**Hand-over note: visit to a machinery-hire firm**

They hire equipment to landscapers and masons. Crews still carry paving and kerbs by hand where a forklift sinks in or does not fit. They want a radio-controlled, petrol-driven, four-wheel load carrier, with the operator walking beside it. They would take 60 a year.

- Payload 1600 kg on a flat deck of at least 1.8 x 0.55 m. A load may stand on a 300 mm square in the middle, its centre of mass up to 400 mm above the deck.
- Deck no higher than 800 mm, with nothing above it. Width at most 1.3 m at any steering angle.
- Empty mass 465 kg, which is what their trailer has left.
- Slopes of 20%, up, down and across, loaded. It must stay parked there, engine off, even after one fault in the brakes. At least 3.5 km/h on the level.
- The deck's middle must turn on a 2 m radius. It must also travel 20° askew to a wall without turning the load.
- Loaded, all four wheels stay down with one of them raised 60 mm. Ground clearance at least 90 mm.
- Rain, mud, -10 to 45 °C. Their workshop services 12 V systems and 3600 rpm engines.
- Emergency stop on machine and transmitter, to EN ISO 13850. Touching a wall while inching must cut the drive that way and leave the other way free.
- It takes wheels from their stock: 8 inch rims, four M12 on a 110 mm circle, 54 mm pilot, 480 mm tyres, 1000 kg each.
- Works cost under EUR 15,000.

We are a steel fabricator with a small machine shop. We have no press tools, and our lathe takes work up to 350 mm long.

---

## What a loaded 20% slope asks

I size for 1600 kg plus 552 kg of machine, since the parts come out heavier than the 465 kg asked.

- Climbing: 2152 kg x 9.81 x 0.196 = 4.1 kN, plus 5% rolling drag, 1.0 kN. At a 240 mm wheel radius that is 1240 N m, or 621 N m an axle.
- Parking: 4.1 kN x 0.24 m = 993 N m, even after one fault in the brakes.
- Payload on a 300 mm square in mid-deck: 5.2 kN m between the axles.

## Turning 2.2 t without dragging the tyres

With a 1480 mm wheelbase and 945 mm track:

| Option | At the brief's limits | Result |
|---|---|---|
| Fixed wheels, skid steering | Each side must push 1480 / (2 x 945) = 0.78 of the total grip, and has 0.5 | Cannot turn |
| One swivelling axle, 25° | 1480 / tan 25° = 3.2 m | Misses 2 m; no askew travel |
| Steered knuckles at four wheels | Meets both | Four driven joints; too dear |
| Both axles swivel whole, 25° | 740 / tan 25° = 1.59 m | Chosen |

Each axle hangs from a bought slewing ring, 440 mm across, and one 40/20 cylinder turns it. Welded stops stand at 27°. The cylinder still has about 3 mm of stroke at each, so it never bottoms first.

## Keeping four tyres down

With two rigid axles, a raised wheel leaves the load on two diagonal tyres: 2152 / 2 = 1076 kg each, above their 1000 kg. So the rear axle rocks ±5° on a 35 mm pin, which gives 945 x sin 5° = 82 mm. The front axle stays rigid and holds the deck upright. Two polyurethane buffers let the rear help, at 950 N/mm x 147² mm² = 360 N m a degree.

At an 845 mm track, a load 100 mm off centre on a cross slope would bring the lower front tyre near its 1000 kg and all but lift the upper one. So the track is 945 mm. Much more would take the long trumpet, now 340 mm, past our lathe's 350.

## Oil instead of shafts, and two motors instead of four

A propeller shaft would need joints through two swivelling axles, one of them rocking. Hoses go down the open ring instead. Four wheel motors would work, but need four motors and more hoses. The cost aim decides for one motor and one differential an axle. A flow divider gives each axle half the oil, so a slipping axle does not starve the other.

Two spur stages, 96/20 and 58/14, give 19.9 to 1. One stage that large would need a wheel too big for the ground clearance.

| Axis | Needs | Gets | Load path |
|---|---|---|---|
| Drive, each axle | 621 N m | 625 rated; 45 x 19.9 x 0.9 = 805 peak | Half shaft's 26 mm square: 186 MPa at 675 N m, half an emergency stop |
| Parking | 993 N m | 2 x 30 x 19.9 = 1190 an axle; 3 x 30 x 19.9 = 1790 in all after one fault | Same gears |
| Steering | Tyre twist 0.7 x 5.3 kN x 80 mm x 2, plus rolling 250: about 840 N m | 9.4 kN x 197 mm = 1860 at the weakest lock | Rear pin's bushes: 3300 N m / 98 mm = 34 kN, 37 MPa |

The wheel's middle stands 90 mm outside its bearing. At 1000 kg the 40 mm shaft bends by 883 N m / 6280 mm³ = 141 MPa, and the 6208 bearing carries about 13 kN.

With a single brake an axle, a fault could leave the upper axle alone to hold 4.1 kN with about 7.7 kN on its tyres, a friction of 0.53, which mud may not give. So each input shaft carries two 30 N m brakes in one housing, each with its own disc, key, springs and coil. After one fault both axles still hold, at 4.1 / 20.7 kN, about 0.2. The four coils are switched on one after another and then held at half their current, which spares the 12 V supply. A hole under the inner brake lets out oil that gets past the shaft seal.

## Fitting engine and pump under the deck

The power unit hangs in a cradle between the axles. From cradle floor to frame is 382 mm. A pump coupled under a vertical-shaft engine would need 225 + 285 = 510 mm, so they stand side by side with a belt drive. The 6.6 kW engine, with a factor of 1.3, asks 8.6 kW. One XPA belt carries 4.8 kW, so there are two. The 100 and 120 mm pulleys bring 3600 rpm down to 3000 at the pump.

## A frame of sawn tube

The side rails are 80 x 60 x 3 tube. The payload bends each by 2.6 kN m / 14.9 cm³ = 175 MPa, half the yield of S355; S235 would leave a factor of only 1.3. Eight cross members carry a 22 mm plywood deck. The middle four stand 180 mm apart, so one takes about 60% of a concentrated load, 140 MPa.

## Pieces and how they are made

| Family | Material | Process | What it asks of the shape |
|---|---|---|---|
| Rails, cross members, ring beams | S355 | Sawn, drilled, welded | Square cuts, jig holes |
| Ring seats, turrets, pivot plates | S355 | Laser-cut, welded, then faced or bored | Stock to face; a 2 mm step centres each ring |
| Cradle, tank | S235 | Laser-cut, folded, welded | Plain bends, no pressings |
| Gear cases, trumpets | Cast iron | Sand-cast, machined | 1.5° draft, cores |
| Gears and pinion shafts | 16MnCr5 | Turned, hobbed, hardened, ground | Room for the hob to run out |
| Half shafts | 42CrMo4 | Ground bar, milled squares | At 434 and 478 mm they exceed our lathe |
| Pulleys, hubs | C45 | Turned, broached | Straight bores |
| Trip bars | 42CrMo4 | Sawn, tapped | Straight rod |

Both axles use the same castings, so each pattern serves 120 pieces a year.

Bought: engine, pumps, motors, brakes, cylinders, slewing rings, valves, cooler, battery, switches and radio.

## Hoses, wiring and stopping

Three hoses and one cable go to each axle through 28 mm holes in the cross members, then down the 310 mm ring bore and a window in the turret. The holes pass made-up hose ends, and slit bushes follow.

The machine's stop button and the receiver's contacts lie in two loops, each with its own relay. Either loop centres the pump, closes the valves, sets the brakes and stops the engine. A sprung bar at each end opens switches that cut only the pump coil driving that way. Close to the frame, a bar would be led by a tyre beyond about 4° of steering. At full lock a tyre reaches 740 + 472.5 x sin 25° + 238 = 1178 mm from the machine's middle, so the bars stand on welded arms, with their faces at 1206 mm.

## Building and servicing it

1. Weld, face and coat the frame, turrets, rocker and cradle.
2. Build each axle, join it to its turret and ring, and raise it to the frame.
3. Pin in the cylinders.
4. Build engine, pump and belts on their bed, fill the cradle and raise it on four bolts.
5. Run the hoses, fit the wheels, and screw the deck down last.

Belts are tensioned through a hatch under the cradle. Wheel bearings and seals come out from the axle's outer ends.

## Check against the brief

| Target | Verdict |
|---|---|
| 1600 kg, 300 mm square | Met on paper in rails (175 MPa) and cross members (140 MPa), against a yield of 355 MPa. Not shown for the half shafts: their 141 MPa at 1000 kg a wheel reverses at every turn under the pressed-on bearing and collar, so the fatigue strength there has to be worked out. Turrets and trumpets to be tested |
| Deck 1.8 x 0.55 m, below 800 mm | Met: 2.0 x 0.64 m at 682 mm, with nothing above it |
| Width 1.3 m | Met: 1.18 m straight, 1.23 m at full lock |
| Empty mass 465 kg | Missed: about 552 kg, estimated, so 87 kg must come out. Casting the axle housings in aluminium would save about 54 kg, but whether their strength allows it has to be worked out. The other 33 kg have still to be found, or the trailer must be a bigger one |
| 20% up and down | Up: to be tested, as 621 N m against 625 leaves little in hand, with the drag guessed. Down: to be tested, as the engine must hold the load back. At full speed on hard ground, where drag helps little, that nears 4.1 kN x 1.2 m/s = 4.9 kW, so the controller swivels the pump back once the engine passes 3800 rpm |
| 20% across | To be tested: about 810 kg on the lower front tyre, estimated |
| Parked after one brake fault | Torque met: 1790 against 993 N m. To be tested: the grip, as both axles need a friction of about 0.2, and whether oil from a worn shaft seal stays out of the outer brake |
| 3.5 km/h | Met on paper: 47 rpm gives 4.3 km/h |
| 2 m radius, 20° askew | Met: 1.59 m, 25° |
| One wheel up 60 mm, loaded | Met: 82 mm. At 60 mm, or 3.6°, the buffers take 3.6 x 360 N m / 0.945 m = 1.4 kN off a tyre that carries 5.3 kN |
| Clearance 90 mm | Met with the tyres unloaded: about 105 mm under the gear cases' screw lugs. Loaded, to be tested, as the tyres settle |
| Stock wheels | Met: hub made to the 110 mm circle and 54 mm pilot |
| 12 V, 3600 rpm | Met |
| -10 to 45 °C, rain, mud | To be tested |
| EN ISO 13850 | To be tested |
| Contact cut-out | Met on paper at any steering angle: at full lock the bar leads the tyres by 1206 - 1178 = 28 mm, and by 22 mm when pressed home |
| EUR 15,000 | Not costed; shared castings, two motors and laser-cut weldments serve it |

Weak spots that remain:

- After the switch opens, a trip bar has 4 mm left. That stops the machine only from about 0.06 m/s, so the bar does not protect people. The controller holds inching to 0.05 m/s, and letting go of the sticks stops the machine at any speed.
- Empty, at 552 kg, the buffers lift a wheel after about 59 mm of twist.
- With the load 100 mm off centre on a cross slope, the lower front tyre carries about 810 + 150 = 960 kg and the upper one about 90 kg, estimated. At about 125 mm the lower one reaches its 1000 kg. The load belongs in the middle, and lashing holds it but does not centre it, so the deck needs a centre mark, which the model lacks.
- The differentials do not lock. If one wheel spins freely, the other axle's 805 N m falls short of the 1240 N m that the slope asks. Climbing in mud stays open until locks are added or a loaded trial shows that the wheels keep enough grip.

To the hire firm: the machine is still 87 kg too heavy, and the model below does not have the savings yet. We release no machine until the brakes, trip bars, axles and the limits on inching and downhill speed are tested. The weight must be settled before one goes on your trailer.

design.py (build123d, millimetres) builds the pieces and their assembly, and ends with product, the parts list, where each made piece names the folder of its shop programs. Its other words: bodies: what moves as one, the first standing still; joins: how the copies of a body hold; joints: a tree, each at 0 in the pose drawn; stops: copies that meet at the end of a range; loops: pins that close a linkage; couples: gears, screws, belts and cables; followers: pushed along until they touch; rolls: how it runs on the floor; cables: drawn only; order: each copy with the way it comes from, and how far; show: about six seconds of the product at work; along: threaded on before the wire is fixed; bends: pressed aside as the other moves; carries: the load of its use; yearly: how many are made in a year; spec: the ratings, loads, sizes and flows of such a product; drives: what moves each axis; tools: tool points with their payload. Part 1 of 5:

FILE: design.py
"""A petrol-powered, radio-controlled carrier for 1600 kg on two swivelling differential axles."""

import math
from functools import cache

from build123d import *


ENDS = (-1, 1)  # front, rear
SIDES = (-1, 1)  # near, far


def polar(radius, angle, about=(0, 0)):
    return about[0] + radius * math.cos(math.radians(angle)), about[1] + radius * math.sin(math.radians(angle))


def ring_of(count, circle, first=0, about=(0, 0)):
    return [polar(circle / 2, first + 360 * k / count, about) for k in range(count)]


LEAD_IN = 0.5


def contour(steps, inside=False, lead=LEAD_IN):
    """The (radius, z) line of turned steps, with a lead-in on each edge that stands out."""
    way, line = 1 if inside else -1, []
    for k, (d, z0, z1) in enumerate(steps):
        free = [not 0 <= j < len(steps) or (steps[j][0] - d) * way > 2 * lead + 0.2 for j in (k - 1, k + 1)]
        line += [(d / 2 + way * lead, z0), (d / 2, z0 + lead)] if free[0] else [(d / 2, z0)]
        line += [(d / 2, z1 - lead), (d / 2 + way * lead, z1)] if free[1] else [(d / 2, z1)]
    return line


# ---- Fasteners (ISO metric coarse)
PITCH = {3: 0.5, 4: 0.7, 5: 0.8, 6: 1, 8: 1.25, 10: 1.5, 12: 1.75, 16: 2}
CLEAR = {3: 3.4, 4: 4.5, 5: 5.5, 6: 6.6, 8: 9, 10: 11, 12: 13.5}
CAP_HEAD = {3: (5.5, 2.5), 4: (7, 3), 5: (8.5, 4), 6: (10, 5), 8: (13, 6), 10: (16, 8), 12: (18, 10)}  # across, key
HEX_HEAD = {8: (13, 5.3), 10: (16, 6.4), 12: (18, 7.5)}  # across flats, height
LOCK_NUT = {5: (8, 6.2), 6: (10, 7), 8: (13, 9.5), 10: (16, 11.4), 12: (18, 14.4), 16: (24, 19.6)}

# ---- Frame
FRAME_L, FRAME_W, FRAME_TOP = 2000, 800, 660
RAIL_W, RAIL_H, TUBE_WALL, TUBE_R = 80, 60, 3, 6
FRAME_UNDER, FRAME_MID = FRAME_TOP - RAIL_H, FRAME_TOP - RAIL_H / 2
END_T = 5
RAIL_L, RAIL_Y = FRAME_L - 2 * END_T, (FRAME_W - RAIL_W) / 2
RAIL_HOLE_D, RAIL_HOLE_X = 12, 467
END_HOLES = [(385, 12), (316, 16), (248, 12)]  # from the middle, diameter
WHEELBASE = 1480
PIVOT_X = WHEELBASE / 2
BEAM_W, BEAM_SPREAD = 40, 225  # a square of tube over each ring
CROSS_L, BEAM_L = FRAME_W - 2 * RAIL_W, 2 * BEAM_SPREAD - BEAM_W
CROSS_PITCH = 180  # under the middle of the deck: the rated load on a 300 square bends the plywood by 4 MPa, a quarter of it on one foot at the edge by 10
CROSS_X = (CROSS_PITCH / 2, 1.5 * CROSS_PITCH, PIVOT_X - BEAM_SPREAD, PIVOT_X + BEAM_SPREAD)
WAY_D, WAY_Y = 28, [36 * k - 126 for k in range(8)]  # made-up hoses pass the cross members with their ends; slit bushes go in after them
BUSH_BORE = 18
BUSHES = [(e * x, y) for e in ENDS for x, ways in zip(CROSS_X, (WAY_Y[:2] + WAY_Y[2:5] * (e > 0) + WAY_Y[6:], WAY_Y, WAY_Y[:5])) for y in ways]
DECK_T, DECK_R, DECK_EDGE = 22, 3, 1
DECK_SCREW_Y, DECK_SINK_D = 260, 13.5
RIVET_NUT_D, RIVET_NUT_HEAD, RIVET_NUT_L, RIVET_NUT_THREAD_L = 9, 12, 13, 6.5  # M6, countersunk, as set
DECK_SCREWS = [(e * x, s * DECK_SCREW_Y) for e in ENDS for x in CROSS_X for s in SIDES]
TAB_L, TAB_H, TAB_T, TAB_R, TAB_X, TAB_Y = 214, 56, 6, 20, 540, 394
TAB_EYES, TAB_EYE_D = (-78, 38, 81), 24
LOAD_PLATE, LOAD_PLATE_AT = (172, 38, 1), (342, 628)
PLATE_RIVET_D, PLATE_RIVETS = 4, (-75, 75)  # in the far rail their holes are vents

# ---- Slewing ring and its seat
RING_D, RING_RACE_D, RING_BORE, RING_H, RING_STEP = 440, 374, 310, 60, 10
OUTER_BOLTS, INNER_BOLTS = ring_of(8, 410, 22.5), ring_of(12, 340, 15)
SEAT_W, SEAT_T, SEAT_CORNER, SEAT_WINDOW_D, SEAT_SPOKE = 480, 10, (140, 55), 370, 32
SEAT_Z = FRAME_UNDER - SEAT_T
REGISTER, REGISTER_PLAY, REGISTER_W = 2, 0.2, 50  # seats and turret tops are faced after welding, which leaves a step that centres the ring
SEAT_UNDER = SEAT_Z - REGISTER
SENSOR_D, SENSOR_H, SENSOR_HOLE_Y = 38, 22, 25
MAGNET_D, MAGNET_H, GLUE_PLAY, POST_D, POST_H, POST_STUD = 10, 4, 0.1, 20, 31, 10

# ---- Steering
STEER_POSE, STEER_RANGE, STEER_STOP = (22.5, -24), 25, 27  # the controller ends the range short of the welded stops
AXLE_Z = 240
TOP_T = 10
TOP_Z = SEAT_Z - RING_H - TOP_T - AXLE_Z  # underside of the turret top, above the axle
TOP_D, TOP_L, TOP_W = 380, 212, 402
WINDOW_X, WINDOW_L, WINDOW_W, WINDOW_R = 128, 40, 110, 18  # hose way
TOP_OPENING_W, TOP_OPENING_R, TOP_OPENING_Y = 104, 25, {-1: (20, 132), 1: (20, 108)}  # rain runs out; at the rear they end short of the buffers
FIXTURE_HOLES = ring_of(2, 160)  # by which it is held while it is faced
TONGUE_W, TONGUE_R, TONGUE_ANGLE = 46, 252, 30
STOP_W, STOP_H, STOP_T, STOP_R = 50, 70, 12, 228
LEVER_EYE, LEVER_W, LEVER_GAP, LEVER_POSTS = (115, 235), 46, 36, (21, -59)
LEVER_TOE = (40, 72)  # from x to x: welded to a pivot plate and a rock stop, it takes the cylinder's side force
SPACER_D, SPIGOT_D = 25, 13
CLEVIS_W, CLEVIS_H, CLEVIS_T, CLEVIS_TAIL = 50, 52, 15, 55  # the front turret has a fork in place of the lever
PIN_D, PIN_PLAY, PIN_HEAD_D, PIN_HEAD_H, PIN_FLATS, PIN_THREAD, PIN_THREAD_L = 20, 0.2, 28, 8, 24, 16, 24
RAM_Z = AXLE_Z + TOP_Z - LEVER_GAP / 2
ANCHOR, ANCHOR_T, ANCHOR_ROOM, GUSSET_L = (290, 140), 8, 28, 110  # base of each cylinder
RAM_BORE, RAM_ROD, RAM_TUBE, RAM_STROKE, RAM_CLOSED, RAM_NECK, RAM_EYE_D = 40, 20, 50, 230, 379, 28, 44
RAM_PORTS, RAM_PORT_Z = (85, 112), 62

# ---- Front turret
ARCH_T, ARCH_LEAN, ARCH_FOOT_X = 5, 16, 35
FOOT_T, FOOT_STOCK, FOOT_Y, FOOT_W, PAD_Z = 11, 1, (134, 270), 92, 41  # faced after welding
FOOT_BOLTS = [(x, y) for x in (-30, 30) for y in (147, 257)]
FOOT_TOP = PAD_Z + FOOT_T
ARCH_H = (TOP_Z - FOOT_TOP - ARCH_T * math.sin(math.radians(ARCH_LEAN))) / math.cos(math.radians(ARCH_LEAN))
ARCH_BASE, ARCH_TOP = 237, 195  # half widths
ARCH_HALF = [(52, 119, 10), (153, 37, 20), (159, 0), (ARCH_BASE, 0), (ARCH_TOP, ARCH_H), (154, ARCH_H), (121, 202, 5), (88, ARCH_H)]
ARCH_HOLES = [(146, 146, 60), (52, 179, 60), (190, 167, 7), (106, 196, 7), (200, 76, 7), (132, 76, 7), (185, 226, 7)]
CHEEK_INSET = 7
CHEEK_LEAN = math.degrees(math.atan((ARCH_BASE - ARCH_TOP) / (TOP_Z - FOOT_TOP)))
CHEEK_HOLES = [(-36, 188, 36), (36, 188, 36), (0, 126, 30), (0, 162, 8), (0, 66, 24), *[(x, 216, 7) for x in (-69, 0, 69)]]

# ---- The rear axle rocks on a pin under its turret top, over 80 mm of twist, against two buffers. They take a tenth of a side load's moment off the front wheels,
# and let the deck down softly if one of those lifts
ROCK_Z, ROCK_RANGE = 170, 5  # the pin's height over the axle
ROCKER_W, ROCKER_H, ROCKER_WALL, ROCKER_R = 100, 80, 4, 8  # the sleeve's two fillets, of 4 mm throat, lie 96 apart: 55 MPa when the steering stalls
ROCKER_FOOT_W, DRIVER_D, LEG_DRAIN_D, LEG_DRAIN_Z = ROCKER_W + 12, 14, 8, 10  # the inner foot screws are driven through the beam; the legs drain
BUFFER_D, BUFFER_Y, BUFFER_BITE, BUFFER_STUD, BUFFER_SEAT = 63, FOOT_BOLTS[0][1], 0.3, 9, (ROCKER_W, 70, 10)
BUFFER_Z = ROCKER_H / 2 + BUFFER_SEAT[2]  # over the pin
BUFFER_H = TOP_Z - ROCK_Z - BUFFER_Z
ROCKER_LEG_Y, ROCKER_LEG_L = sum(FOOT_Y) / 2, ROCK_Z - FOOT_TOP  # to the middle of the mitres
ROCK_PIN_D, ROCK_PIN_PLAY, ROCK_BUSH, ROCK_FLANGE = 35, 0.04, (39, 26), (47, 2)
SLEEVE_D, SLEEVE_HALF, ROCK_END_PLAY = 50, 60, 0.5
ROCKER_SLEEVE = [(SLEEVE_D - 0.2, -SLEEVE_HALF, SLEEVE_HALF)], [(ROCK_BUSH[0], -SLEEVE_HALF, SLEEVE_HALF)]
PIVOT_PLATE_X, PIVOT_T, PIVOT_HALF, PIVOT_NOSE, PIVOT_HOLES = SLEEVE_HALF + ROCK_FLANGE[1] + ROCK_END_PLAY, 10, 195, 40, [(s * 95, 62) for s in SIDES]
ROCK_STOP_Z = ROCKER_H / 2 / math.cos(math.radians(ROCK_RANGE)) + PIVOT_HALF * math.tan(math.radians(ROCK_RANGE))  # over the pin
KEEPER, KEEPER_BITE, KEEPER_PLAY, KEEPER_SPAN = (70, 25, 6), 6, 0.2, 46  # an axle holder as in DIN 15058
KEEPER_Z = ROCK_PIN_D / 2 - KEEPER_BITE + KEEPER_PLAY + KEEPER[1] / 2
KEEPER_SCREWS = ring_of(2, KEEPER_SPAN, 0, (0, KEEPER_Z))
KEEPER_X = PIVOT_PLATE_X + PIVOT_T
ROCK_PIN = contour([(ROCK_PIN_D - ROCK_PIN_PLAY, -KEEPER_X - 4, KEEPER_X + KEEPER[2] + 8)], lead=0.4)

# ---- Wheels: 8 inch rims, four M12 on a 110 circle
TYRE_R, TYRE_HALF, LUG_H, LUGS, LUG_W, BEAD_GRIP = 240, 117, 18, 12, 23, 2.2
TYRE_TURN = ((25, 29), (29, 29))  # front and rear, near and far
RIM_R, RIM_HALF, BEAD_R, WELL_R, RIM_T, DISC_T = 117, 110, 101, 87, 3, 5
WHEEL_FACE, WHEEL_BOLTS, WHEEL_TURN = 470, ring_of(4, 110), (0, 22.5)
WHEEL_MID = DISC_T / 2
VALVE_ANGLE, VALVE_Z = -45, 40

# ---- Axle: z runs along it from the middle of the differential, y is up
CASE_Y = -22
FINAL_M, FINAL_TEETH, PINION_TEETH, SHIFT, FINAL_W = 3, 58, 14, 0.3, 32
FIRST_M, FIRST_TEETH, INPUT_TEETH, FIRST_Z = 1.5, 96, 20, (-60, -42)
WEB_HOLE_D, WEB_HOLES = 25, ring_of(8, 94, 22.5)  # in the first gear
BACKLASH = 0.08  # of the module, on each gear
RATIO = FINAL_TEETH / PINION_TEETH * FIRST_TEETH / INPUT_TEETH
LAY_ANGLE, INPUT_ANGLE = -16, 30
LAY = polar(FINAL_M * (FINAL_TEETH + PINION_TEETH) / 2, LAY_ANGLE)
INPUT = polar(FIRST_M * (FIRST_TEETH + INPUT_TEETH) / 2, INPUT_ANGLE, LAY)
BEVEL_M, SIDE_TEETH, SPIDER_TEETH, BEVEL_FACE, BEVEL_BACK = 4.5, 16, 10, 13, 30
SIDE_HUB_L, SPIDER_BACK, SIDE_WASHER, SPIDER_WASHER, JOURNAL_BUSH = 7, 45.5, (44, 66, 1.5), (16.2, 30, 1.5), (40, 44, 20)
CARRIER_BEARING, LAY_BEARING, INPUT_BEARING, WHEEL_BEARING = (50, 80, 16), (25, 62, 17), (20, 42, 12), (40, 80, 18)
INPUT_SEAL, SHAFT_SEAL = (20, 35, 7), (50, 72, 8)
SEAT_PLAY, SEAT_GRIP = 0.2, 0.012  # end play of a shaft; the interference of a bearing's m5 seat. The outer rings slide in H7 bores
CASE_HALF, CASE_WALL, CASE_LIP, CASE_FLANGE_T, DRAFT, CAST_R = 88, 8, 9, 13, 1.5, 4
CASE_LUG_R, CASE_LUG_OUT = 11, 17.2  # round each screw and dowel; its middle, from the gear room
# The outside of the gear case follows its gears
CASE_DEEP, CASE_STEP, COVER_DEEP, COVER_PAD = 63, 28, 48, 73
CASE_ROOM = [(*INPUT, 69), (0, 0, 94), (-42, -62, 40), (*LAY, 79)]
CASE_POCKET = [(*INPUT, 69), (0, 0, 75), (*LAY, 79)]
NOSE_R, LAY_BOSS_R, DOWEL_D, DOWEL_L = 75, 40, 8, 20
DOWEL_SLOT = (2, DOWEL_D + 0.02)  # for the cover's second dowel and the trumpets': between its centres, wide
TRUMPET_BOLTS, TRUMPET_SINK_D, TRUMPET_SINK_Z = ring_of(5, 120, 90), 17, 74
TRUMPET_DOWEL, TRUMPET_DOWEL_DEPTH = (0, -62), 12  # in a slot of the case, it brings both pads into one plane within 0.15
BRAKE_POCKET = (29, 57, 15, 44)  # cored in the cover round the input bearing: radii, depth, and the web to the next bearing
DRAIN_AT, BREATHER_AT, PLUG_D, PLUG_PITCH = (-42, -80), (88, 56), 16, 1.5  # 2.7 L of oil go in at the breather, and stand 15 under the axle
PLUGS = [DRAIN_AT, BREATHER_AT]
SAE_A_PILOT, SAE_A_DEPTH, SAE_A_SPAN, SAE_A_T = 82.55, 6.5, 106.4, 14  # SAE A two-bolt flange
MOTOR_BOLTS = ring_of(2, SAE_A_SPAN, 90, INPUT)
MOTOR_L, MOTOR_PORTS, MOTOR_PORT_X = 135, [(-22, 45), (22, 45), (0, 70)], 68
BRAKE_D, BRAKE_L, BRAKE_PITCH, BRAKE_CIRCLE = 148, 105, 50, 132  # two brakes in one housing, a pitch apart
BRAKE_BOLTS = ring_of(3, BRAKE_CIRCLE, 30, INPUT)
CASE_THREAD_L = 18
SHAFT_D, SHAFT_END, SHAFT_JOURNAL_D, SHAFT_JOURNAL_L = 40, 12, 39.96, 70
SQUARE, SQUARE_PLAY, SQUARE_LEAD, SQUARE_L = 26, 0.08, 1.5, (26.5, 20)  # in the side gear, in the hub
SHAFT_THREAD_L, SHAFT_DRAW, SHAFT_LEAD = 28, 2, (0.4, 1.5)  # the shaft ends short of the washer, so that the screw clamps the hub on the square's shoulder
LAY_KEY, BRAKE_KEY = (8, 7, 32, 4), (6, 6, 28, 3.5)  # DIN 6885: width, height, length, depth in the shaft
LAY_KEY_Z, BRAKE_KEY_Z = -43, (92, 92 + BRAKE_PITCH)
TANG_W, TANG_L, TANG_PLAY, COUPLING_D, COUPLING_L, COUPLING_GAP = 8, 8.5, 0.08, 30, 22, 0.5
CROSS_PIN_D, CROSS_PIN_L = 16, 110
CROSS_PIN = contour([(CROSS_PIN_D - 0.05, -CROSS_PIN_L / 2, CROSS_PIN_L / 2)], lead=0.4)
CARRIER_D, CARRIER_BORE, CARRIER_FLANGE_D, CARRIER_NECK_D, CARRIER_RIM, CARRIER_BACK = 112, 94, 156, 58, 35, 45
CARRIER_CIRCLE, GEAR_PIN_ANGLES = 136, (60, 180, 300)
CARRIER_BOLTS, GEAR_PINS = ring_of(6, CARRIER_CIRCLE, 30), [polar(CARRIER_CIRCLE / 2, angle) for angle in GEAR_PIN_ANGLES]
GEAR_PIN_D, GEAR_PIN_L, GEAR_PIN_WALL = 10, 50, 2  # ISO 8752: without the friction of the screws (12.9) they bear a stop at a fifth of their shear strength
OIL_HOLE_D, OIL_HOLE_Z, OIL_HOLES = 10, -24, ring_of(4, 79, 45)  # through the carrier's wall and its cover
CARRIER_END = CASE_DEEP + CARRIER_BEARING[2]
THRUST_Z, SPIDER_SEAT = BEVEL_BACK + SIDE_WASHER[2] + SEAT_PLAY, SPIDER_BACK + SPIDER_WASHER[2] + SEAT_PLAY
SPIDER_SEAT_W, SPIDER_SEAT_R, BUSH_END = 31, 10, 59
TRUMPET_END, TRUMPET_FLANGE_T, TRUMPET_BORE, TRUMPET_BOSS_R, TRUMPET_BOSS_L, TRUMPET_LIP = 397, 20, 48, 50, 46, 6  # the bearing lies inside the rim, 90 from the wheel's middle
SPIGOT_L, SPIGOT_PLAY = CASE_HALF - CARRIER_END - SEAT_PLAY / 2, 0.06
PAD_STOCK, PAD_THREAD_L = 3.5, 24
CIRCLIP_GROOVE, CIRCLIP_T, SEAL_GAP = (83.5, 2.65), 2.5, 2  # DIN 472 for an 80 bore
TRUMPET_HALF = [(0, -40), (44, -38.5, 2), (44, -30.5, 2), (26, -29, 4), (32, -5, 4), (44, -4, 2), (44, 4, 2), (32, 5, 4), (28, 21, 3), (46, 22, 2), (46, 38, 2), (0, 39.5)]
HUB_D, HUB_FLANGE_T, HUB_PILOT, HUB_NOSE, HUB_L, HUB_RECESS = 140, 14, 54, 20, WHEEL_FACE - TRUMPET_END + TRUMPET_LIP, 42
HUB_PLAY = 0.03  # the hub slides on cold, with paste; the square carries the torque
COLLAR_GRIP, COLLAR_L, COLLAR_LEAD = 0.05, 18, (1.8, 5)  # it is shrunk on 0.5 short, and the hub's screw pushes it and the bearing home with 15 kN. The lead-in is that of DIN 3760
WASHER_D, WASHER_T = 41, 6

# Turned pieces, as steps of (diameter, from z, to z): outside, then inside
FINAL_GEAR = [(FINAL_M * (FINAL_TEETH + 2 - 2 * SHIFT), -FINAL_W / 2, FINAL_W / 2)], [(CARRIER_D, -FINAL_W / 2, FINAL_W / 2)]
FIRST_GEAR = [(FIRST_M * (FIRST_TEETH + 2), *FIRST_Z), (48, FIRST_Z[1], -26.2)], [(30, FIRST_Z[0], -26.2)]
LAY_SEAT, INPUT_SEAT, CARRIER_SEAT, WHEEL_SEAT = [bearing[0] + SEAT_GRIP for bearing in (LAY_BEARING, INPUT_BEARING, CARRIER_BEARING, WHEEL_BEARING)]
LAY_SHAFT = [(LAY_SEAT, -CASE_DEEP - LAY_BEARING[2], FIRST_Z[0]), (30.03, FIRST_Z[0], -26), (35, -26, -18), (FINAL_M * (PINION_TEETH + 2 + 2 * SHIFT), -18, 15.5),
             (33, 15.5, COVER_DEEP), (LAY_SEAT, COVER_DEEP, COVER_DEEP + LAY_BEARING[2])], []
LAY_SPACER = [(33, -CASE_DEEP, FIRST_Z[0])], [(25.2, -CASE_DEEP, FIRST_Z[0])]
INPUT_SHAFT = [(19.9, -84, -CASE_DEEP - INPUT_BEARING[2]), (INPUT_SEAT, -CASE_DEEP - INPUT_BEARING[2], -CASE_DEEP), (26, -CASE_DEEP, -61), (FIRST_M * (INPUT_TEETH + 2), -61, -40),
               (26, -40, COVER_DEEP), (INPUT_SEAT, COVER_DEEP, COVER_DEEP + INPUT_BEARING[2]), (19.96, COVER_DEEP + INPUT_BEARING[2], 112 + BRAKE_PITCH)], []
CARRIER = ([(CARRIER_SEAT, -CARRIER_END, -CASE_DEEP), (CARRIER_NECK_D, -CASE_DEEP, -39), (CARRIER_D - 0.04, -39, FINAL_W / 2), (CARRIER_FLANGE_D, FINAL_W / 2, CARRIER_RIM)],
           [(SHAFT_D + 1, -CARRIER_END, -BUSH_END), (JOURNAL_BUSH[1], -BUSH_END, -THRUST_Z), (CARRIER_BORE, -THRUST_Z, CARRIER_RIM)])
CARRIER_COVER = ([(CARRIER_BORE - SPIGOT_PLAY, THRUST_Z, CARRIER_RIM), (CARRIER_FLANGE_D, CARRIER_RIM, CARRIER_BACK), (CARRIER_NECK_D, CARRIER_BACK, CASE_DEEP), (CARRIER_SEAT, CASE_DEEP, CARRIER_END)],
                 [(JOURNAL_BUSH[1], THRUST_Z, BUSH_END), (SHAFT_D + 1, BUSH_END, CARRIER_END)])
HUB_WEB = SHAFT_DRAW + SQUARE_L[1]
HUB = ([(52, -HUB_L, 3 - HUB_L), (60, 3 - HUB_L, -HUB_FLANGE_T), (HUB_D, -HUB_FLANGE_T, 0), (HUB_PILOT - 0.2, 0, HUB_NOSE)],
       [(WHEEL_SEAT + HUB_PLAY, -HUB_L, -HUB_WEB), (SQUARE - 1.5, -HUB_WEB, 0), (HUB_RECESS, 0, HUB_NOSE)])
SHAFT_COLLAR = [(SHAFT_SEAL[0], 0, COLLAR_L)], [(WHEEL_SEAT - COLLAR_GRIP, 0, COLLAR_L)]  # the seal runs on it
PIN_GRIP = 2 * TOP_T + LEVER_GAP - 1
STEERING_PIN = [(PIN_HEAD_D, -PIN_HEAD_H, 0), (PIN_D - PIN_PLAY, 0, PIN_GRIP), (PIN_THREAD, PIN_GRIP, PIN_GRIP + PIN_THREAD_L)], []
PIN_RELIEF = (13, 4)  # diameter, width
LEVER_SPACER = [(SPIGOT_D, -TOP_T + 2, 0), (SPACER_D, 0, LEVER_GAP), (SPIGOT_D, LEVER_GAP, LEVER_GAP + TOP_T - 2)], []
MAGNET_POST = [(8, -POST_STUD, 0), (POST_D, 0, POST_H)], []
POST_RELIEF = (6, 2)

# ---- Cradle
CRADLE_X, CRADLE_TOP, CRADLE_FLOOR, CRADLE_T, BEND_R = 245, 555, 213, 3, 4
CRADLE_KEEL = [(-CRADLE_X, 278), (-199, CRADLE_FLOOR), (15, CRADLE_FLOOR), (CRADLE_X, 270)]
CRADLE_NOTCH = [(-102, CRADLE_TOP), (-143, 520, 6), (-198, 520, 6), (-232, CRADLE_TOP)]
CRADLE_WINDOW = [(-233, 497, 3), (-233, 429, 10), (-194, 366, 4), (-168, 366, 4), (-160, 305, 4), (233, 305, 3), (233, 497, 3)]
BAND_HOLES, BAND_HOLE_D, BAND_Z, BAND_SLITS = [48 * k - 96 for k in range(7)], 18, 528, (-195, -97, 120)
STITCH, STITCH_FIRST, STITCH_PITCH, STITCH_INSET, CORNER_HOLE = (20, 4), 38, 52, 7, (-232, 272)  # the tray's rear slope is welded through four slots
TRAY_INSET = 2
TRAY_W, WALL_X = FRAME_W - 2 * CRADLE_T, CRADLE_X - TRAY_INSET - CRADLE_T
TRAY_PATH = [(-CRADLE_X + TRAY_INSET, CRADLE_TOP), (-CRADLE_X + TRAY_INSET, 279), (-198, CRADLE_FLOOR + TRAY_INSET), (15, CRADLE_FLOOR + TRAY_INSET),
             (CRADLE_X - TRAY_INSET, 272), (CRADLE_X - TRAY_INSET, CRADLE_TOP)]  # outside of the sheet
HATCH_AT, HATCH, HATCH_COVER, CLINCH_D = (-62, -19), (128, 486), (152, 546), 8.7  # under the belts and the screws that tension them
HATCH_SCREWS = [(e * 45, s * 259) for e in ENDS for s in SIDES]
LOUVRE_W, LOUVRE_H = 10, 60
LOUVRES = [(35 * k - 371, 327) for k in range(9)]
HANGER_X, HANGER_Y, HANGER_D, HANGER_THREAD_L, LUG_T, LUG_SIDE = 270, 376, 28, 18, 8, 44
HANGER_POST = [(HANGER_D, 0, FRAME_UNDER - CRADLE_TOP)], []
PANEL_X, PANEL_Z, PANEL_RETURN = (-362, -CRADLE_X), (451, 546), 48
STOP_BUTTON_AT, RESET_AT, PILOT_AT = (-317, 514), (-302, 471), (-332, 471)
PANEL_HOLES = [(*STOP_BUTTON_AT, 22.3), (*RESET_AT, 12.2), (*PILOT_AT, 8.2)]
PANEL_EARTH_AT = (-379, 459)  # y and z on its return
THROTTLE_PLATE, THROTTLE_PLATE_AT, THROTTLE_SCREWS = (130, 20, 1), (8, 510), (-24, 24)
THROTTLE_L, THROTTLE_SWING, THROTTLE_ARM, BOWDEN_Z = 74, 30, 12, 10.5  # one lever for idle, full speed and choke; its pivot lies behind the band's third hole
TAP_AT, TAP_BOLTS, TAP_PORT = (-130, 440), [(-24, 0), (24, 0)], 42  # y and z inside the front wall, under the petrol tank

# ---- Power unit
BEARER_W, BEARER_H, BEARER_T, BEARER_Z = 60, 40, 5, 260
MOUNT_X, MOUNT_Y, MOUNT_D, MOUNT_H, MOUNT_INSET, MOUNT_ACCESS_D = (-165, 98), (-283, 195), 40, 30, 35, 30
MOUNTS = [(x, y) for x in MOUNT_X for y in MOUNT_Y]
BED_T, BED_MARGIN = 6, 25
BED_Z = BEARER_Z + BEARER_T + MOUNT_H
BED_TOP = BED_Z + BED_T
BELT_W, BELT_H, BELT_PITCH_H, BELT_ANGLE, BELT_Z, BELT_CENTRES = 12.7, 10, 2.8, 38, 274, 327  # XPA 1000; the height is the upper belt's
BELTS, GROOVE_PITCH, GROOVE_EDGE, GROOVE_DEPTH = 2, 15, 10, 14  # a matched pair, in ISO 4183 SPA grooves
GROOVE_Z = [-k * GROOVE_PITCH for k in range(BELTS)]
SMALL_PULLEY_D, SMALL_GROOVE_ANGLE = 118, 34  # ISO 4183, SPA: up to this pitch diameter the flanks stand steeper, as those of the bent belt do
ENGINE_AT = (-50, -205)
PUMP_AT = (ENGINE_AT[0], ENGINE_AT[1] + BELT_CENTRES)
ENGINE_CIRCLE, ENGINE_LUG_T, ENGINE_HOLE_D = 254, 14, 70  # the 10 inch bolt circle of vertical-shaft engines
ENGINE_BOLTS, PUMP_BOLTS = ring_of(4, ENGINE_CIRCLE, 45), ring_of(2, SAE_A_SPAN)
ENGINE_PULLEY, PUMP_PULLEY = (100, 25.4, 45, 70), (120, 15.875, 36, 90)  # pitch diameter, bore, hub, dish; the hubs reach up into the bed
PULLEY_HOLES = ring_of(6, 63)  # in the pump's
ENGINE_SHAFT_L, PUMP_SHAFT_L = 53, 58.9  # from the mounting faces; the pump's is the long SAE J744 16-1, 5/8 inch with a 5/32 key
PULLEY_WEB, PULLEY_HUB_Z, PULLEY_SCREW_Z, PULLEY_KEY_L, PULLEY_KEY_Z = 20, 26, 16, 22, 15
PULLEY_RIM, DISH_Z = (GROOVE_Z[-1] - GROOVE_EDGE, GROOVE_EDGE), GROOVE_EDGE - PULLEY_WEB  # the underside is dished up to the web
# The pump stands on a slide, which a jack screw pushes; that screw and the four that clamp the slide are reached through the hatch
SLIDE_T, SLIDE_TRAVEL, SLIDE_END, SLIDE_SCREWS = 8, (-25, 15), 85, [(e * 30, s * 72) for e in ENDS for s in SIDES]
JACK_LUG, JACK_Y, JACK_Z, JACK_L, JACK_WINDOW = (30, 18, 10), -122, 7, 70, (76, 82)  # its lug's outer face, from the pump
DIVIDER_SIZE, DIVIDER_Z, DIVIDER_BOLTS = (196, 70, 60), 85, [(e * 39, s * 22) for e in ENDS for s in SIDES]  # on the pump's port face
DIVIDER_PORTS, DIVIDER_PORT_H, PUMP_HALF = (24, 54, 84), 59, 55
TANK_X, TANK_Y, TANK_TOP, TANK_FOOT, TANK_LAP, TANK_T = (-160, 93), (240, 385), 505, 31, 5, 2
TANK_Z = BEARER_Z + BEARER_T
TANK_BOLTS = [(x, y) for x in (TANK_X[0] - 20, TANK_X[1] + 20) for y in (TANK_Y[0] + 25, TANK_Y[1] - 25)]
FILTER_AT, FILTER_D, FILTER_SEAT_T, FILTER_FLANGE_T = (-15, 281), 60, 6, 7  # it comes out upward, past the side rail and between the cross members
LEAK_AT, LEAK_DIP = (58, 281), 110  # the case drain's own way into the tank; its tube ends under the oil
FILLER_AT, FILLER_D = (-128, 346), 40  # behind the notch in the far side
FILTER_BOLTS, FILTER_Z = ring_of(2, 84, 30), TANK_TOP + FILTER_SEAT_T
SUCTION_AT, SUCTION_THREAD, SUCTION_PITCH = (55, 335), 22, 1.5  # x, z in the tank's inner wall
BOSS_H = 16
TANK_BOSS = [(28, -TANK_T, 0), (36, 0, BOSS_H)], [(SUCTION_THREAD, -TANK_T, BOSS_H)]
SIGHT_AT, TANK_DRAIN_AT, DRAIN_ACCESS_D = (-30, 455), (-62, 312), 44  # the glass faces the far window; 6 L of oil reach its middle

# ---- Electrics and valves
BATTERY, BATTERY_AT, SHELF_Z, SHELF_T = (77, 181, 167), (186, 298), 301, 6
SHELF_X, SHELF_Y, CLAMP_SPAN, CLAMP_T = (127, WALL_X), (194, TRAY_W / 2), 88, 4
BATTERY_ROD_L, BATTERY_RIM, BATTERY_PLAY, SHELF_WINDOW = 190, (105, 193), 0.6, (55, 150, 10)
BOX, BOX_AT, BOX_LID_H, BOX_WALL = (240, 160, 100), (72, 415), 20, 3  # y and z on the rear wall
BOX_BOLTS = [(x, y) for x in (-55, 55) for y in (-30, 30)]
LID_SCREWS = [(x, y) for x in (-112, 112) for y in (-72, 72)]
GLANDS, GLAND_L, GLAND_FLATS, GLAND_BORE = [(x, z) for z in (56, 84) for x in range(-91, 92, 26)], 18, 15, 7.2  # M12, for leads of 3.5 to 7
PLUG_ROWS = {56: 46, 84: 28}  # the row of plugs on the board that each row of glands leads to
SUPPLY_PLUG_X, SUPPLY_PITCH, PLUG_H, SUPPLY_PLUG_H = 78, 10, 11, 6  # the leads end at their contacts; one plug takes both battery leads
TERMINALS, TERMINAL_H, FUSE_BAR_T, FUSE_REACH, FUSE_H = [(-20, s * 72) for s in SIDES], 10, 2, 30, 32  # plus, minus
BOARD, BOARD_Z, BOARD_HOLE_D = (204, 124, 1.6), 14, 3.2
BOARD_SCREWS = [*[(x, y) for x in (-97, 97) for y in (-57, 57)], (0, -57), *[(x, 37) for x in (-52, 0, 52)]]  # the last three bear the push on the plugs
VALVES_AT, VALVE_BOLTS, VALVE_PORTS, VALVE_RETURN = (115, 490), [(-70, 0), (70, 0)], (-75, -45, -15, 15, 45), (82, 4, 76)
COOLER_AT, COOLER_TANK_X, COOLER_PORTS, COOLER_PLUG = (72, 360), 118, (35, -15), (68, 38)  # outside the front wall; oil in, out
COOLER_BOLTS = [(s * COOLER_TANK_X, z) for s in SIDES for z in (-45, 88)]
COOLER_WINDOW, COOLER_WINDOW_Z, COOLER_SLOT_W = (190, 156, 12), 372, 30
RADIO_AT, RADIO_BOLTS = (240, 500), [(-30, 0), (30, 0)]
WALL_HOLES = {-1: [(VALVES_AT, VALVE_BOLTS, 8), (COOLER_AT, COOLER_BOLTS, 8), (TAP_AT, TAP_BOLTS, 5)], 1: [(BOX_AT, BOX_BOLTS, 4), (RADIO_AT, RADIO_BOLTS, 4)]}

# ---- Trip bars, lamp, isolator
ARM_L, ARM_W, ARM_Y = 190, 40, 377  # they carry the bars ahead of the tyres, which reach 1178 from the middle at full lock
GUIDE_X = FRAME_L / 2 + ARM_L
TRIP_X, TRIP_Y, TRIP_Z, TRIP_D, TRIP_L = GUIDE_X + 11, 380, 577, 10, 815
SWITCH_X, SWITCH_W, SWITCH_SCREWS = GUIDE_X - 13, 30, (38, 75)  # the screws lie inward of SWITCH_X
SWITCH_PLATE_L, GUIDE_H, GUIDE_T, GUIDE_SLOT = 104 + ARM_L, 40, 6, (9, 6.4)
# The bars are contact cut-outs, not bumpers. Each leads the frame by 206 and floats on two shoulder screws. Each screw presses a switch, which opens after 2.5 of its 7 mm
PLUNGER_STROKE, PLUNGER_PRELOAD = 7, 0.5
SHOULDER_D, SHOULDER_L, SHOULDER_THREAD_L, SHOULDER_HEAD_H = 6, 12, 9.5, 4.5  # ISO 7379, M5
TRIP_TRAVEL = SHOULDER_L - GUIDE_T
PLUNGER_TIP = SWITCH_X - TRIP_X + TRIP_D / 2 + SHOULDER_L + SHOULDER_HEAD_H
LAMP, LAMP_AT, LAMP_SCREWS = (92, 22, 10), (116, 581), (-36, 36)
ISOLATOR_D, ISOLATOR_HOLE_D, ISOLATOR_NUT_H = 16, 16.5, 14


# ======== Sketches and features that several pieces share
UP = (Align.CENTER, Align.CENTER, Align.MIN)
DOWN = (Align.CENTER, Align.CENTER, Align.MAX)


def outline(corners, plane=Plane.XY):
    """A polygon; a third number at a corner is its radius."""
    if sum(a[0] * b[1] - a[1] * b[0] for a, b in zip(corners, [*corners[1:], corners[0]])) < 0:
        corners = corners[::-1]
    with BuildSketch() as shape:
        Polygon(*[c[:2] for c in corners], align=None)
        for x, y, *radius in corners:
            if radius:
                fillet(shape.vertices().sort_by_distance((x, y, 0))[0], radius[0])
    return plane * shape.sketch


def both_halves(half):
    return [*half, *[(-x, *rest) for x, *rest in half[::-1] if x]]


def belted(circles, grow=0, plane=Plane.XY):
    """The outline of a belt laid anticlockwise round circles (x, y, radius)."""
    pairs = list(zip(circles, [*circles[1:], circles[0]]))
    normals = [math.degrees(math.atan2(b[1] - a[1], b[0] - a[0]) - math.acos((a[2] - b[2]) / math.dist(a[:2], b[:2]))) for a, b in pairs]
    with BuildSketch() as shape:
        with BuildLine():
            for k, (a, b) in enumerate(pairs):
                CenterArc(a[:2], a[2] + grow, normals[k - 1], (normals[k] - normals[k - 1]) % 360)
                Line(polar(a[2] + grow, normals[k], a), polar(b[2] + grow, normals[k], b))
        make_face()
    return plane * shape.sketch


def sae_flange(plane=Plane.XY, grow=0):
    return belted([(SAE_A_SPAN / 2, 0, 13), (0, 0, 48), (-SAE_A_SPAN / 2, 0, 13), (0, 0, 48)], grow, plane)


def turned(outside, inside):
    """The half section of a turned piece."""
    bore = contour(inside, True) if inside else [(0, outside[0][1]), (0, outside[-1][2])]
    return outline(contour(outside) + bore[::-1], Plane.XZ)


def lathe_piece(steps):
    with BuildPart() as piece:
        revolve(turned(*steps), Axis.Z)
    return piece.part


def holes(d, places, plane=Plane.XY, depth=None):
    """Holes from the plane, against its normal: through all, or to a depth."""
    with Locations(*[plane.location * Pos(*p) for p in places]):
        Cylinder(d / 2, depth or 2 * FRAME_L, align=DOWN if depth else Align.CENTER, mode=Mode.SUBTRACT)


def drilled_depth(d, thread_l):
    return thread_l + 2 * PITCH[d]


def blind_threads(d, places, plane, thread_l, flat=False):
    """Tapped holes, each over its pilot hole and the drill's point, or a flat floor."""
    core, deep = round(d - PITCH[d], 1) / 2, drilled_depth(d, thread_l)
    section = [(0, 0), (d / 2, 0), (d / 2, -thread_l), (core, -thread_l), (core, -deep), (0, -deep - (0 if flat else 0.6 * core))]
    for p in places:
        at = Plane(plane.location * Pos(*p))
        revolve(outline(section, Plane(at.origin, at.x_dir, -at.y_dir)), Axis(at.origin, at.z_dir), mode=Mode.SUBTRACT)


def key_seat(key, radius, z):
    """A keyway with round ends on the +x side of a shaft along z."""
    with BuildSketch() as slot:
        SlotOverall(key[2], key[0])
    extrude(Plane((radius - key[3], 0, z), (0, 0, 1), (1, 0, 0)) * slot.sketch, key[1], mode=Mode.SUBTRACT)


def keyway_reach(key, bore):
    return bore / 2 + key[1] - key[3] + 0.3


def hub_keyway(key, bore):
    Box(keyway_reach(key, bore), key[0], FRAME_W, align=(Align.MIN, Align.CENTER, Align.CENTER), mode=Mode.SUBTRACT)


def toothed(teeth, flank, root):
    """A gear's outline from the (radius, half angle) of three points up a flank; below them it runs straight to the root."""
    with BuildSketch() as gear:
        with BuildLine():
            for k in range(teeth):
                mid, (foot, wide), (tip, narrow) = 360 * k / teeth, flank[0], flank[-1]
                for way in (-1, 1):
                    ThreePointArc(*[polar(r, mid + way * half) for r, half in flank])
                    if foot > root:
                        Line(polar(root, mid + way * wide), polar(foot, mid + way * wide))
                ThreePointArc(*[polar(tip, mid + way * narrow) for way in (-1, 0, 1)])
                ThreePointArc(*[polar(root, mid + turn) for turn in (wide, 180 / teeth, 360 / teeth - wide)])
        make_face()
    return gear.sketch


def involute(angle):
    return math.tan(angle) - angle


def cut_teeth(module, teeth, shift, z0, z1):
    """Hobs 20 degree teeth into the blank between z0 and z1."""
    pressure, pitch = math.radians(20), module * teeth / 2
    base, tip, root = pitch * math.cos(pressure), pitch + module * (1.1 + shift), pitch - module * (1.25 - shift)
    thick = module * (math.pi / 2 + 2 * shift * math.tan(pressure) - BACKLASH)
    foot = max(base, root)
    flank = [(r, math.degrees(thick / 2 / pitch + involute(pressure) - involute(math.acos(base / r)))) for r in (foot, 0.55 * foot + 0.45 * tip, tip)]
    with BuildSketch() as gaps:
        Circle(tip + module)
        add(toothed(teeth, flank, root), mode=Mode.SUBTRACT)
    extrude(Plane.XY.offset(z0) * gaps.sketch, z1 - z0, dir=(0, 0, 1), mode=Mode.SUBTRACT)


def folded(path, thickness=CRADLE_T):
    """The section of a bent sheet: path is one face, and the metal lies to its left."""
    ways = [math.degrees(math.atan2(b[1] - a[1], b[0] - a[0])) for a, b in zip(path, path[1:])]
    one, other = [path[0]], [polar(thickness, ways[0] + 90, path[0])]
    for corner, before, after in zip(path[1:], ways, ways[1:]):
        turn = (after - before + 180) % 360 - 180
        one.append((*corner, BEND_R + thickness * (turn > 0)))
        other.append((*polar(thickness / math.cos(math.radians(turn / 2)), before + turn / 2 + 90, corner), BEND_R + thickness * (turn < 0)))
    return [*one, path[-1], polar(thickness, ways[-1] + 90, path[-1]), *other[::-1]]


def tube_section(width, height, wall, radius):
    with BuildSketch() as section:
        RectangleRounded(width, height, radius)
        RectangleRounded(width - 2 * wall, height - 2 * wall, radius - wall, mode=Mode.SUBTRACT)
    return Plane.YZ * section.sketch


def box_tube(width, length):
    extrude(tube_section(width, RAIL_H, TUBE_WALL, TUBE_R), length / 2, both=True)


def opening(size, places, plane=Plane.XY, depth=None):
    """Windows of (length, width, corner radius) from the plane along its normal: through all, or to a depth."""
    with BuildSketch() as window:
        with Locations(*places):
            RectangleRounded(*size)
    extrude(plane * window.sketch, depth or FRAME_L, mode=Mode.SUBTRACT)


def block(x, y, z, radius=0, mode=Mode.ADD):
    """A box between the limits x, y and z, its edges rounded."""
    with BuildPart() as solid:
        with Locations((x[0], y[0], z[0])):
            Box(x[1] - x[0], y[1] - y[0], z[1] - z[0], align=Align.MIN)
        if radius:
            fillet(solid.edges(), radius)
    add(solid.part, mode=mode)


def rod(d, start, end, mode=Mode.ADD):
    way = Vector(end) - Vector(start)
    add(Solid.make_cylinder(d / 2, way.length, Plane(start, z_dir=way)), mode=mode)


# ======== Frame: MAG-welded in a fixture, then powder coated
@cache
def make_side_rail():
    with BuildPart() as rail:
        box_tube(RAIL_W, RAIL_L)
        holes(RAIL_HOLE_D, [(e * RAIL_HOLE_X, 0) for e in ENDS], Plane.XZ)
        holes(ISOLATOR_HOLE_D, [(0, 0)], Plane.XZ)
        holes(PLATE_RIVET_D, [(LOAD_PLATE_AT[0] + x, LOAD_PLATE_AT[1] - FRAME_MID) for x in PLATE_RIVETS], Plane.XZ.offset(RAIL_W / 2), TUBE_WALL + 1)
    return rail.part


@cache
def make_cross_member():
    with BuildPart() as member:
        box_tube(BEAM_W, CROSS_L)
        holes(WAY_D, [(y, 0) for y in WAY_Y], Plane.XZ)
        with Locations(*[(s * DECK_SCREW_Y, 0, RAIL_H / 2) for s in SIDES]):
            CounterSinkHole(RIVET_NUT_D / 2, RIVET_NUT_HEAD / 2, TUBE_WALL + 1, 90)
    return member.part


@cache
def make_ring_beam():
    with BuildPart() as beam:
        box_tube(BEAM_W, BEAM_L)
        holes(WAY_D, [(x, 0) for x in WAY_Y], Plane.XZ)
    return beam.part


@cache
def make_end_plate():
    with BuildPart() as plate:
        with BuildSketch():
            RectangleRounded(FRAME_W, RAIL_H, TUBE_R)
        extrude(amount=END_T)
        for y, d in END_HOLES:
            holes(d, [(s * y, 0) for s in SIDES])
    return plate.part


@cache
def make_lashing_tab():
    with BuildPart() as tab:
        extrude(outline([(-TAB_L / 2, 0), (-TAB_L / 2, -TAB_H, TAB_R), (TAB_L / 2, -TAB_H, TAB_R), (TAB_L / 2, 0)]), TAB_T)
        holes(TAB_EYE_D, [(x, -TAB_H / 2) for x in TAB_EYES])
        with BuildSketch():
            with Locations((-42, -23)):
                Circle(6)
            with Locations((-10, -23)):
                SlotOverall(20, 10)
        extrude(amount=TAB_T, mode=Mode.SUBTRACT)
    return tab.part

@cache
def make_ring_seat():
    """The face that is welded to the tubes lies on z = 0."""
    half, (side, end) = SEAT_W / 2, [SEAT_W / 2 - cut for cut in SEAT_CORNER]
    with BuildPart() as seat:
        extrude(outline(both_halves([(side, -half), (half, -end), (half, end), (side, half)])), SEAT_T + REGISTER)
        with BuildSketch() as windows:
            Circle(SEAT_WINDOW_D / 2)
            Rectangle(SEAT_SPOKE, SEAT_W, mode=Mode.SUBTRACT)  # carries the angle sensor
            fillet(windows.vertices(), 15)
        extrude(amount=SEAT_T + REGISTER, mode=Mode.SUBTRACT)
        with BuildSketch(Plane.XY.offset(SEAT_T)):
            Circle((RING_D + REGISTER_PLAY) / 2)
            Circle((RING_D + REGISTER_PLAY) / 2 - REGISTER_W, mode=Mode.SUBTRACT)
        extrude(amount=REGISTER, mode=Mode.SUBTRACT)
        holes(CLEAR[12], OUTER_BOLTS)
        holes(5, [(0, s * SENSOR_HOLE_Y) for s in SIDES])
    return seat.part


@cache
def make_steering_stop():
    with BuildPart() as stop:
        extrude(outline([(0, 0), (0, -STOP_H, 2), (STOP_W / 2, -STOP_H, 8), (STOP_W, -STOP_H / 3, 8), (STOP_W, 0)]), STOP_T)
    return stop.part


ANCHOR_H = FRAME_UNDER - RAM_Z + LEVER_GAP / 2 + TOP_T + ANCHOR_T


@cache
def make_anchor_web():
    length = PIVOT_X - SEAT_W / 2 - ANCHOR[0] + ANCHOR_ROOM
    with BuildPart() as web:
        extrude(outline([(0, 0), (0, -ANCHOR_H), (60, -ANCHOR_H, 10), (length, -25, 5), (length, 0)]), ANCHOR_T)
    return web.part


@cache
def make_anchor_gusset():
    with BuildPart() as gusset:
        extrude(outline([(0, 0), (0, -ANCHOR_H), (72, -ANCHOR_H, 10), (GUSSET_L, -25, 10), (GUSSET_L, 0)]), ANCHOR_T)
    return gusset.part


@cache
def make_anchor_lug():
    nose = RAM_EYE_D / 2
    with BuildPart() as lug:
        extrude(outline([(-ANCHOR_ROOM, -ANCHOR_ROOM + 6), (-ANCHOR_ROOM + 6, -ANCHOR_ROOM), (nose, -ANCHOR_ROOM), (nose, nose, nose), (-ANCHOR_ROOM, nose)]), TOP_T)
        holes(PIN_D, [(0, 0)])
    return lug.part


@cache
def make_hanger_post():
    with BuildPart() as post:
        revolve(turned(*HANGER_POST), Axis.Z)
        blind_threads(12, [(0, 0)], -Plane.XY, HANGER_THREAD_L)
    return post.part


@cache
def make_trip_guide():
    top = FRAME_UNDER - TRIP_Z
    with BuildPart() as guide:
        extrude(outline(both_halves([(SWITCH_W / 2, top - GUIDE_H, 4), (SWITCH_W / 2, top)])), GUIDE_T)
        with BuildSketch():
            SlotOverall(*GUIDE_SLOT)
        extrude(amount=GUIDE_T, mode=Mode.SUBTRACT)
    return guide.part


@cache
def make_switch_plate():
    top, front = FRAME_UNDER - TRIP_Z, SWITCH_X - GUIDE_X
    with BuildPart() as plate:
        extrude(outline([(front, top), (front, top - GUIDE_H, 4), (front + SWITCH_PLATE_L, top - GUIDE_H, 8), (front + SWITCH_PLATE_L, top)]), GUIDE_T)
        holes(5, [(x, 0) for x in SWITCH_SCREWS])
    return plate.part


@cache
def make_bar_arm():
    """It lies on a switch plate and its guide, stiffens them sideways and roofs the switch."""
    with BuildPart() as arm:
        with BuildSketch():
            RectangleRounded(ARM_L, ARM_W, 4)
        extrude(amount=GUIDE_T)
    return arm.part


@cache
def make_lamp_bracket():
    with BuildPart() as bracket:
        extrude(outline(both_halves([(LAMP[0] / 2, -5, 3), (LAMP[0] / 2, 16, 3)])), CRADLE_T)
        holes(3, [(x, 0) for x in LAMP_SCREWS])
        extrude(outline(both_halves([(5, -6), (5, 4, 3)])), CRADLE_T, mode=Mode.SUBTRACT)  # for the lamp's lead
    return bracket.part


@cache
def make_deck():
    with BuildPart() as deck:
        with BuildSketch():
            RectangleRounded(FRAME_L, CROSS_L, DECK_R)
        extrude(amount=DECK_T)
        chamfer(deck.edges().group_by(Axis.Z)[-1], DECK_EDGE)
        with Locations(*[(x, y, DECK_T) for x, y in DECK_SCREWS]):
            CounterSinkHole(CLEAR[6] / 2, DECK_SINK_D / 2, counter_sink_angle=90)
    return deck.part


@cache
def make_load_plate():
    with BuildPart() as plate:
        with BuildSketch():
            RectangleRounded(*LOAD_PLATE[:2], 2)
        extrude(amount=LOAD_PLATE[2])
        holes(CLEAR[4], [(x, 0) for x in PLATE_RIVETS])
    return plate.part


@cache
def make_trip_bar():
    with BuildPart() as bar:
        Cylinder(TRIP_D / 2, TRIP_L)
        holes(5, [(0, s * TRIP_Y) for s in SIDES], Plane.YZ)
    return bar.part


# ======== Turrets and rocker: MAG-welded on a dummy axle, then faced and bored
def hose_window(grow=0, z=0):
    with BuildSketch() as window:
        with Locations((WINDOW_X, 0)):
            RectangleRounded(WINDOW_L + 2 * grow, WINDOW_W + 2 * grow, WINDOW_R + grow)
    return Pos(0, 0, z) * window.sketch


def turret_top(side, tail, posts=()):
    """Its arm lies on that side, and runs from the eye back to x = tail."""
    eye_x, eye_y, edge = LEVER_EYE[0], side * LEVER_EYE[1], side * (LEVER_EYE[1] + LEVER_W / 2)
    near, far = TOP_OPENING_Y[side]
    with BuildPart() as top:
        with BuildSketch():
            Circle(TOP_D / 2)
            RectangleRounded(TOP_L, TOP_W, 8)
            RectangleRounded(TONGUE_W, TONGUE_R, 5, side * TONGUE_ANGLE, (Align.CENTER, Align.MAX if side > 0 else Align.MIN))
            add(outline([(tail, 0), (tail, edge, LEVER_W / 2 if posts else 4), (eye_x + LEVER_W / 2, edge, LEVER_W / 2), (eye_x + LEVER_W / 2, 0)]))
        extrude(amount=TOP_T)
        Cylinder((RING_BORE - REGISTER_PLAY) / 2, TOP_T + REGISTER, align=UP)
        extrude(hose_window(), TOP_T + REGISTER, mode=Mode.SUBTRACT)
        opening((TOP_OPENING_W, far - near, TOP_OPENING_R), [(0, s * (near + far) / 2) for s in SIDES])
        opening((WINDOW_L, WINDOW_W, WINDOW_R), [(-WINDOW_X, 0)])
        holes(CLEAR[10], INNER_BOLTS)
        holes(CLEAR[6], FIXTURE_HOLES)
        for x, d in [(eye_x, PIN_D), *[(x, SPIGOT_D + 0.5) for x in posts]]:
            holes(d, [(x, eye_y)])
        holes(8, [(0, 0)])
    return top.part


@cache
def make_front_turret_top():
    return turret_top(-1, CLEVIS_TAIL)


@cache
def make_rear_turret_top():
    return turret_top(1, LEVER_POSTS[-1] - LEVER_W / 2, LEVER_POSTS)


@cache
def make_clevis_web():
    with BuildPart() as web:
        extrude(outline([(0, 0), (0, -CLEVIS_H, 4), (CLEVIS_W, -CLEVIS_H, 4), (CLEVIS_W, 0)]), CLEVIS_T)
    return web.part


@cache
def make_arch_plate():
    with BuildPart() as plate:
        extrude(outline(both_halves(ARCH_HALF)), ARCH_T)
        for y, up, d in ARCH_HOLES:
            holes(d, [(s * y, up) for s in SIDES])
    return plate.part


CHEEK_RISE = ARCH_T * math.sin(math.radians(CHEEK_LEAN))  # of its outer face, as it stands on its inner edge


@cache
def make_turret_cheek():
    lean, arch = math.radians(CHEEK_LEAN), math.radians(ARCH_LEAN)
    height = (TOP_Z - FOOT_TOP - CHEEK_RISE) / math.cos(lean)
    low = ARCH_FOOT_X - ARCH_T / math.cos(arch)
    with BuildPart() as cheek:
        extrude(outline(both_halves([(low, 0), (low + height * math.cos(lean) * math.tan(arch), height)])), ARCH_T)
        for x, up, d in CHEEK_HOLES:
            holes(d, [(x, up)])
    return cheek.part


def foot_plate(width):
    """Its faced side is +z."""
    with BuildPart() as foot:
        extrude(outline(both_halves([(width / 2, y, 6) for y in FOOT_Y])), FOOT_T)
        holes(CLEAR[12], FOOT_BOLTS)
    return foot.part


@cache
def make_turret_foot():
    return foot_plate(FOOT_W)


@cache
def make_rocker_foot():
    return foot_plate(ROCKER_FOOT_W)


def rocker_tube(side_view):
    """Tube along x, cut to an outline in the xz plane."""
    extrude(tube_section(ROCKER_W, ROCKER_H, ROCKER_WALL, ROCKER_R), FRAME_W / 2, both=True)
    extrude(outline(side_view, Plane.XZ), ROCKER_W, both=True, mode=Mode.INTERSECT)


DRIVER_HOLES = [(s * y, x) for s in SIDES for x, y in FOOT_BOLTS[::2]]


@cache
def make_rocker_beam():
    with BuildPart() as beam:
        rocker_tube(both_halves([(ROCKER_LEG_Y + z, z) for z in (-ROCKER_H, ROCKER_H)]))
        holes(SLEEVE_D, [(0, 0)], Plane.XZ)
        holes(DRIVER_D, DRIVER_HOLES)
    return beam.part


@cache
def make_rocker_leg():
    with BuildPart() as leg:
        rocker_tube([(0, ROCKER_H), (0, -ROCKER_H), *[(ROCKER_LEG_L + z, z) for z in (-ROCKER_H, ROCKER_H)]])
        holes(LEG_DRAIN_D, [(LEG_DRAIN_Z, 0)], Plane.XZ)
    return leg.part


@cache
def make_buffer_seat():
    with BuildPart() as seat:
        with BuildSketch():
            RectangleRounded(*BUFFER_SEAT[:2], 6)
        extrude(amount=BUFFER_SEAT[2])
        holes(DRIVER_D, [(x, 0) for x, _ in FOOT_BOLTS[::2]])
        holes(10, [(0, 0)])
    return seat.part


@cache
def make_rocker_sleeve():
    return lathe_piece(ROCKER_SLEEVE)


@cache
def make_pivot_plate():
    """The pin lies at the origin."""
    with BuildPart() as plate:
        extrude(outline(both_halves([(0, -PIVOT_NOSE - 5, PIVOT_NOSE), (PIVOT_HALF, ROCK_STOP_Z), (PIVOT_HALF, TOP_Z - ROCK_Z)])), PIVOT_T)
        holes(ROCK_PIN_D, [(0, 0)])
        holes(60, PIVOT_HOLES)
        holes(8, KEEPER_SCREWS)
    return plate.part


@cache
def make_rock_stop():
    with BuildPart() as stop:
        extrude(outline(both_halves([(PIVOT_PLATE_X, ROCK_STOP_Z), (PIVOT_PLATE_X, TOP_Z - ROCK_Z)])), PIVOT_T)
    return stop.part


@cache
def make_rock_pin():
    with BuildPart() as pin:
        revolve(outline([(0, ROCK_PIN[0][1]), *ROCK_PIN, (0, ROCK_PIN[-1][1])], Plane.XZ), Axis.Z)
        block((-ROCK_PIN_D, ROCK_PIN_D), (ROCK_PIN_D / 2 - KEEPER_BITE, ROCK_PIN_D), (KEEPER_X - KEEPER_PLAY, KEEPER_X + KEEPER[2] + KEEPER_PLAY), mode=Mode.SUBTRACT)
    return pin.part


@cache
def make_pin_keeper():
    with BuildPart() as keeper:
        with BuildSketch():
            RectangleRounded(*KEEPER[:2], 3)
        extrude(amount=KEEPER[2])
        holes(CLEAR[8], ring_of(2, KEEPER_SPAN))
    return keeper.part


@cache
def make_steering_lever():
    toe = PIVOT_HALF - LEVER_EYE[1]
    with BuildPart() as lever:
        with BuildSketch():
            with Locations(((LEVER_EYE[0] + LEVER_POSTS[-1]) / 2, 0)):
                SlotCenterToCenter(LEVER_EYE[0] - LEVER_POSTS[-1], LEVER_W)
            add(outline([(LEVER_TOE[0], 0), (LEVER_TOE[0], toe, 3), (LEVER_TOE[1], toe, 3), (LEVER_TOE[1], 0)]))
        extrude(amount=TOP_T)
        holes(SPIGOT_D + 0.5, [(x, 0) for x in LEVER_POSTS])
        holes(PIN_D, [(LEVER_EYE[0], 0)])
    return lever.part


@cache
def make_lever_spacer():
    return lathe_piece(LEVER_SPACER)


def thread_relief(thread, relief, z):
    """The groove in which a thread runs out, from z upward."""
    revolve(outline([(relief[0] / 2, z), (thread / 2, z), (thread / 2, z + relief[1]), (relief[0] / 2, z + relief[1])], Plane.XZ), Axis.Z, mode=Mode.SUBTRACT)


@cache
def make_steering_pin():
    with BuildPart() as pin:
        revolve(turned(*STEERING_PIN), Axis.Z)
        thread_relief(PIN_THREAD, PIN_RELIEF, PIN_GRIP)
        for side in SIDES:
            block((-PIN_HEAD_D, PIN_HEAD_D), sorted((side * PIN_FLATS / 2, side * PIN_HEAD_D)), (-PIN_HEAD_H, 0), mode=Mode.SUBTRACT)
    return pin.part


@cache
def make_magnet_post():
    with BuildPart() as post:
        revolve(turned(*MAGNET_POST), Axis.Z)
        thread_relief(8, POST_RELIEF, -POST_RELIEF[1])
        holes(MAGNET_D + GLUE_PLAY, [(0, 0)], Plane.XY.offset(POST_H), MAGNET_H)
    return post.part


# ======== Axle castings; the liquid gasket on joint, trumpet, motor and brake faces is no piece
def along_lip(shares):
    path = belted(CASE_ROOM, CASE_LUG_OUT).wire()
    return [(round(p.X), round(p.Y)) for p in map(path.position_at, shares)]


CASE_BOLTS, CASE_DOWELS = along_lip([k / 10 for k in range(10)]), along_lip([0.05, 0.55])
DOWEL_ANGLE = math.degrees(math.atan2(CASE_DOWELS[1][1] - CASE_DOWELS[0][1], CASE_DOWELS[1][0] - CASE_DOWELS[0][0]))
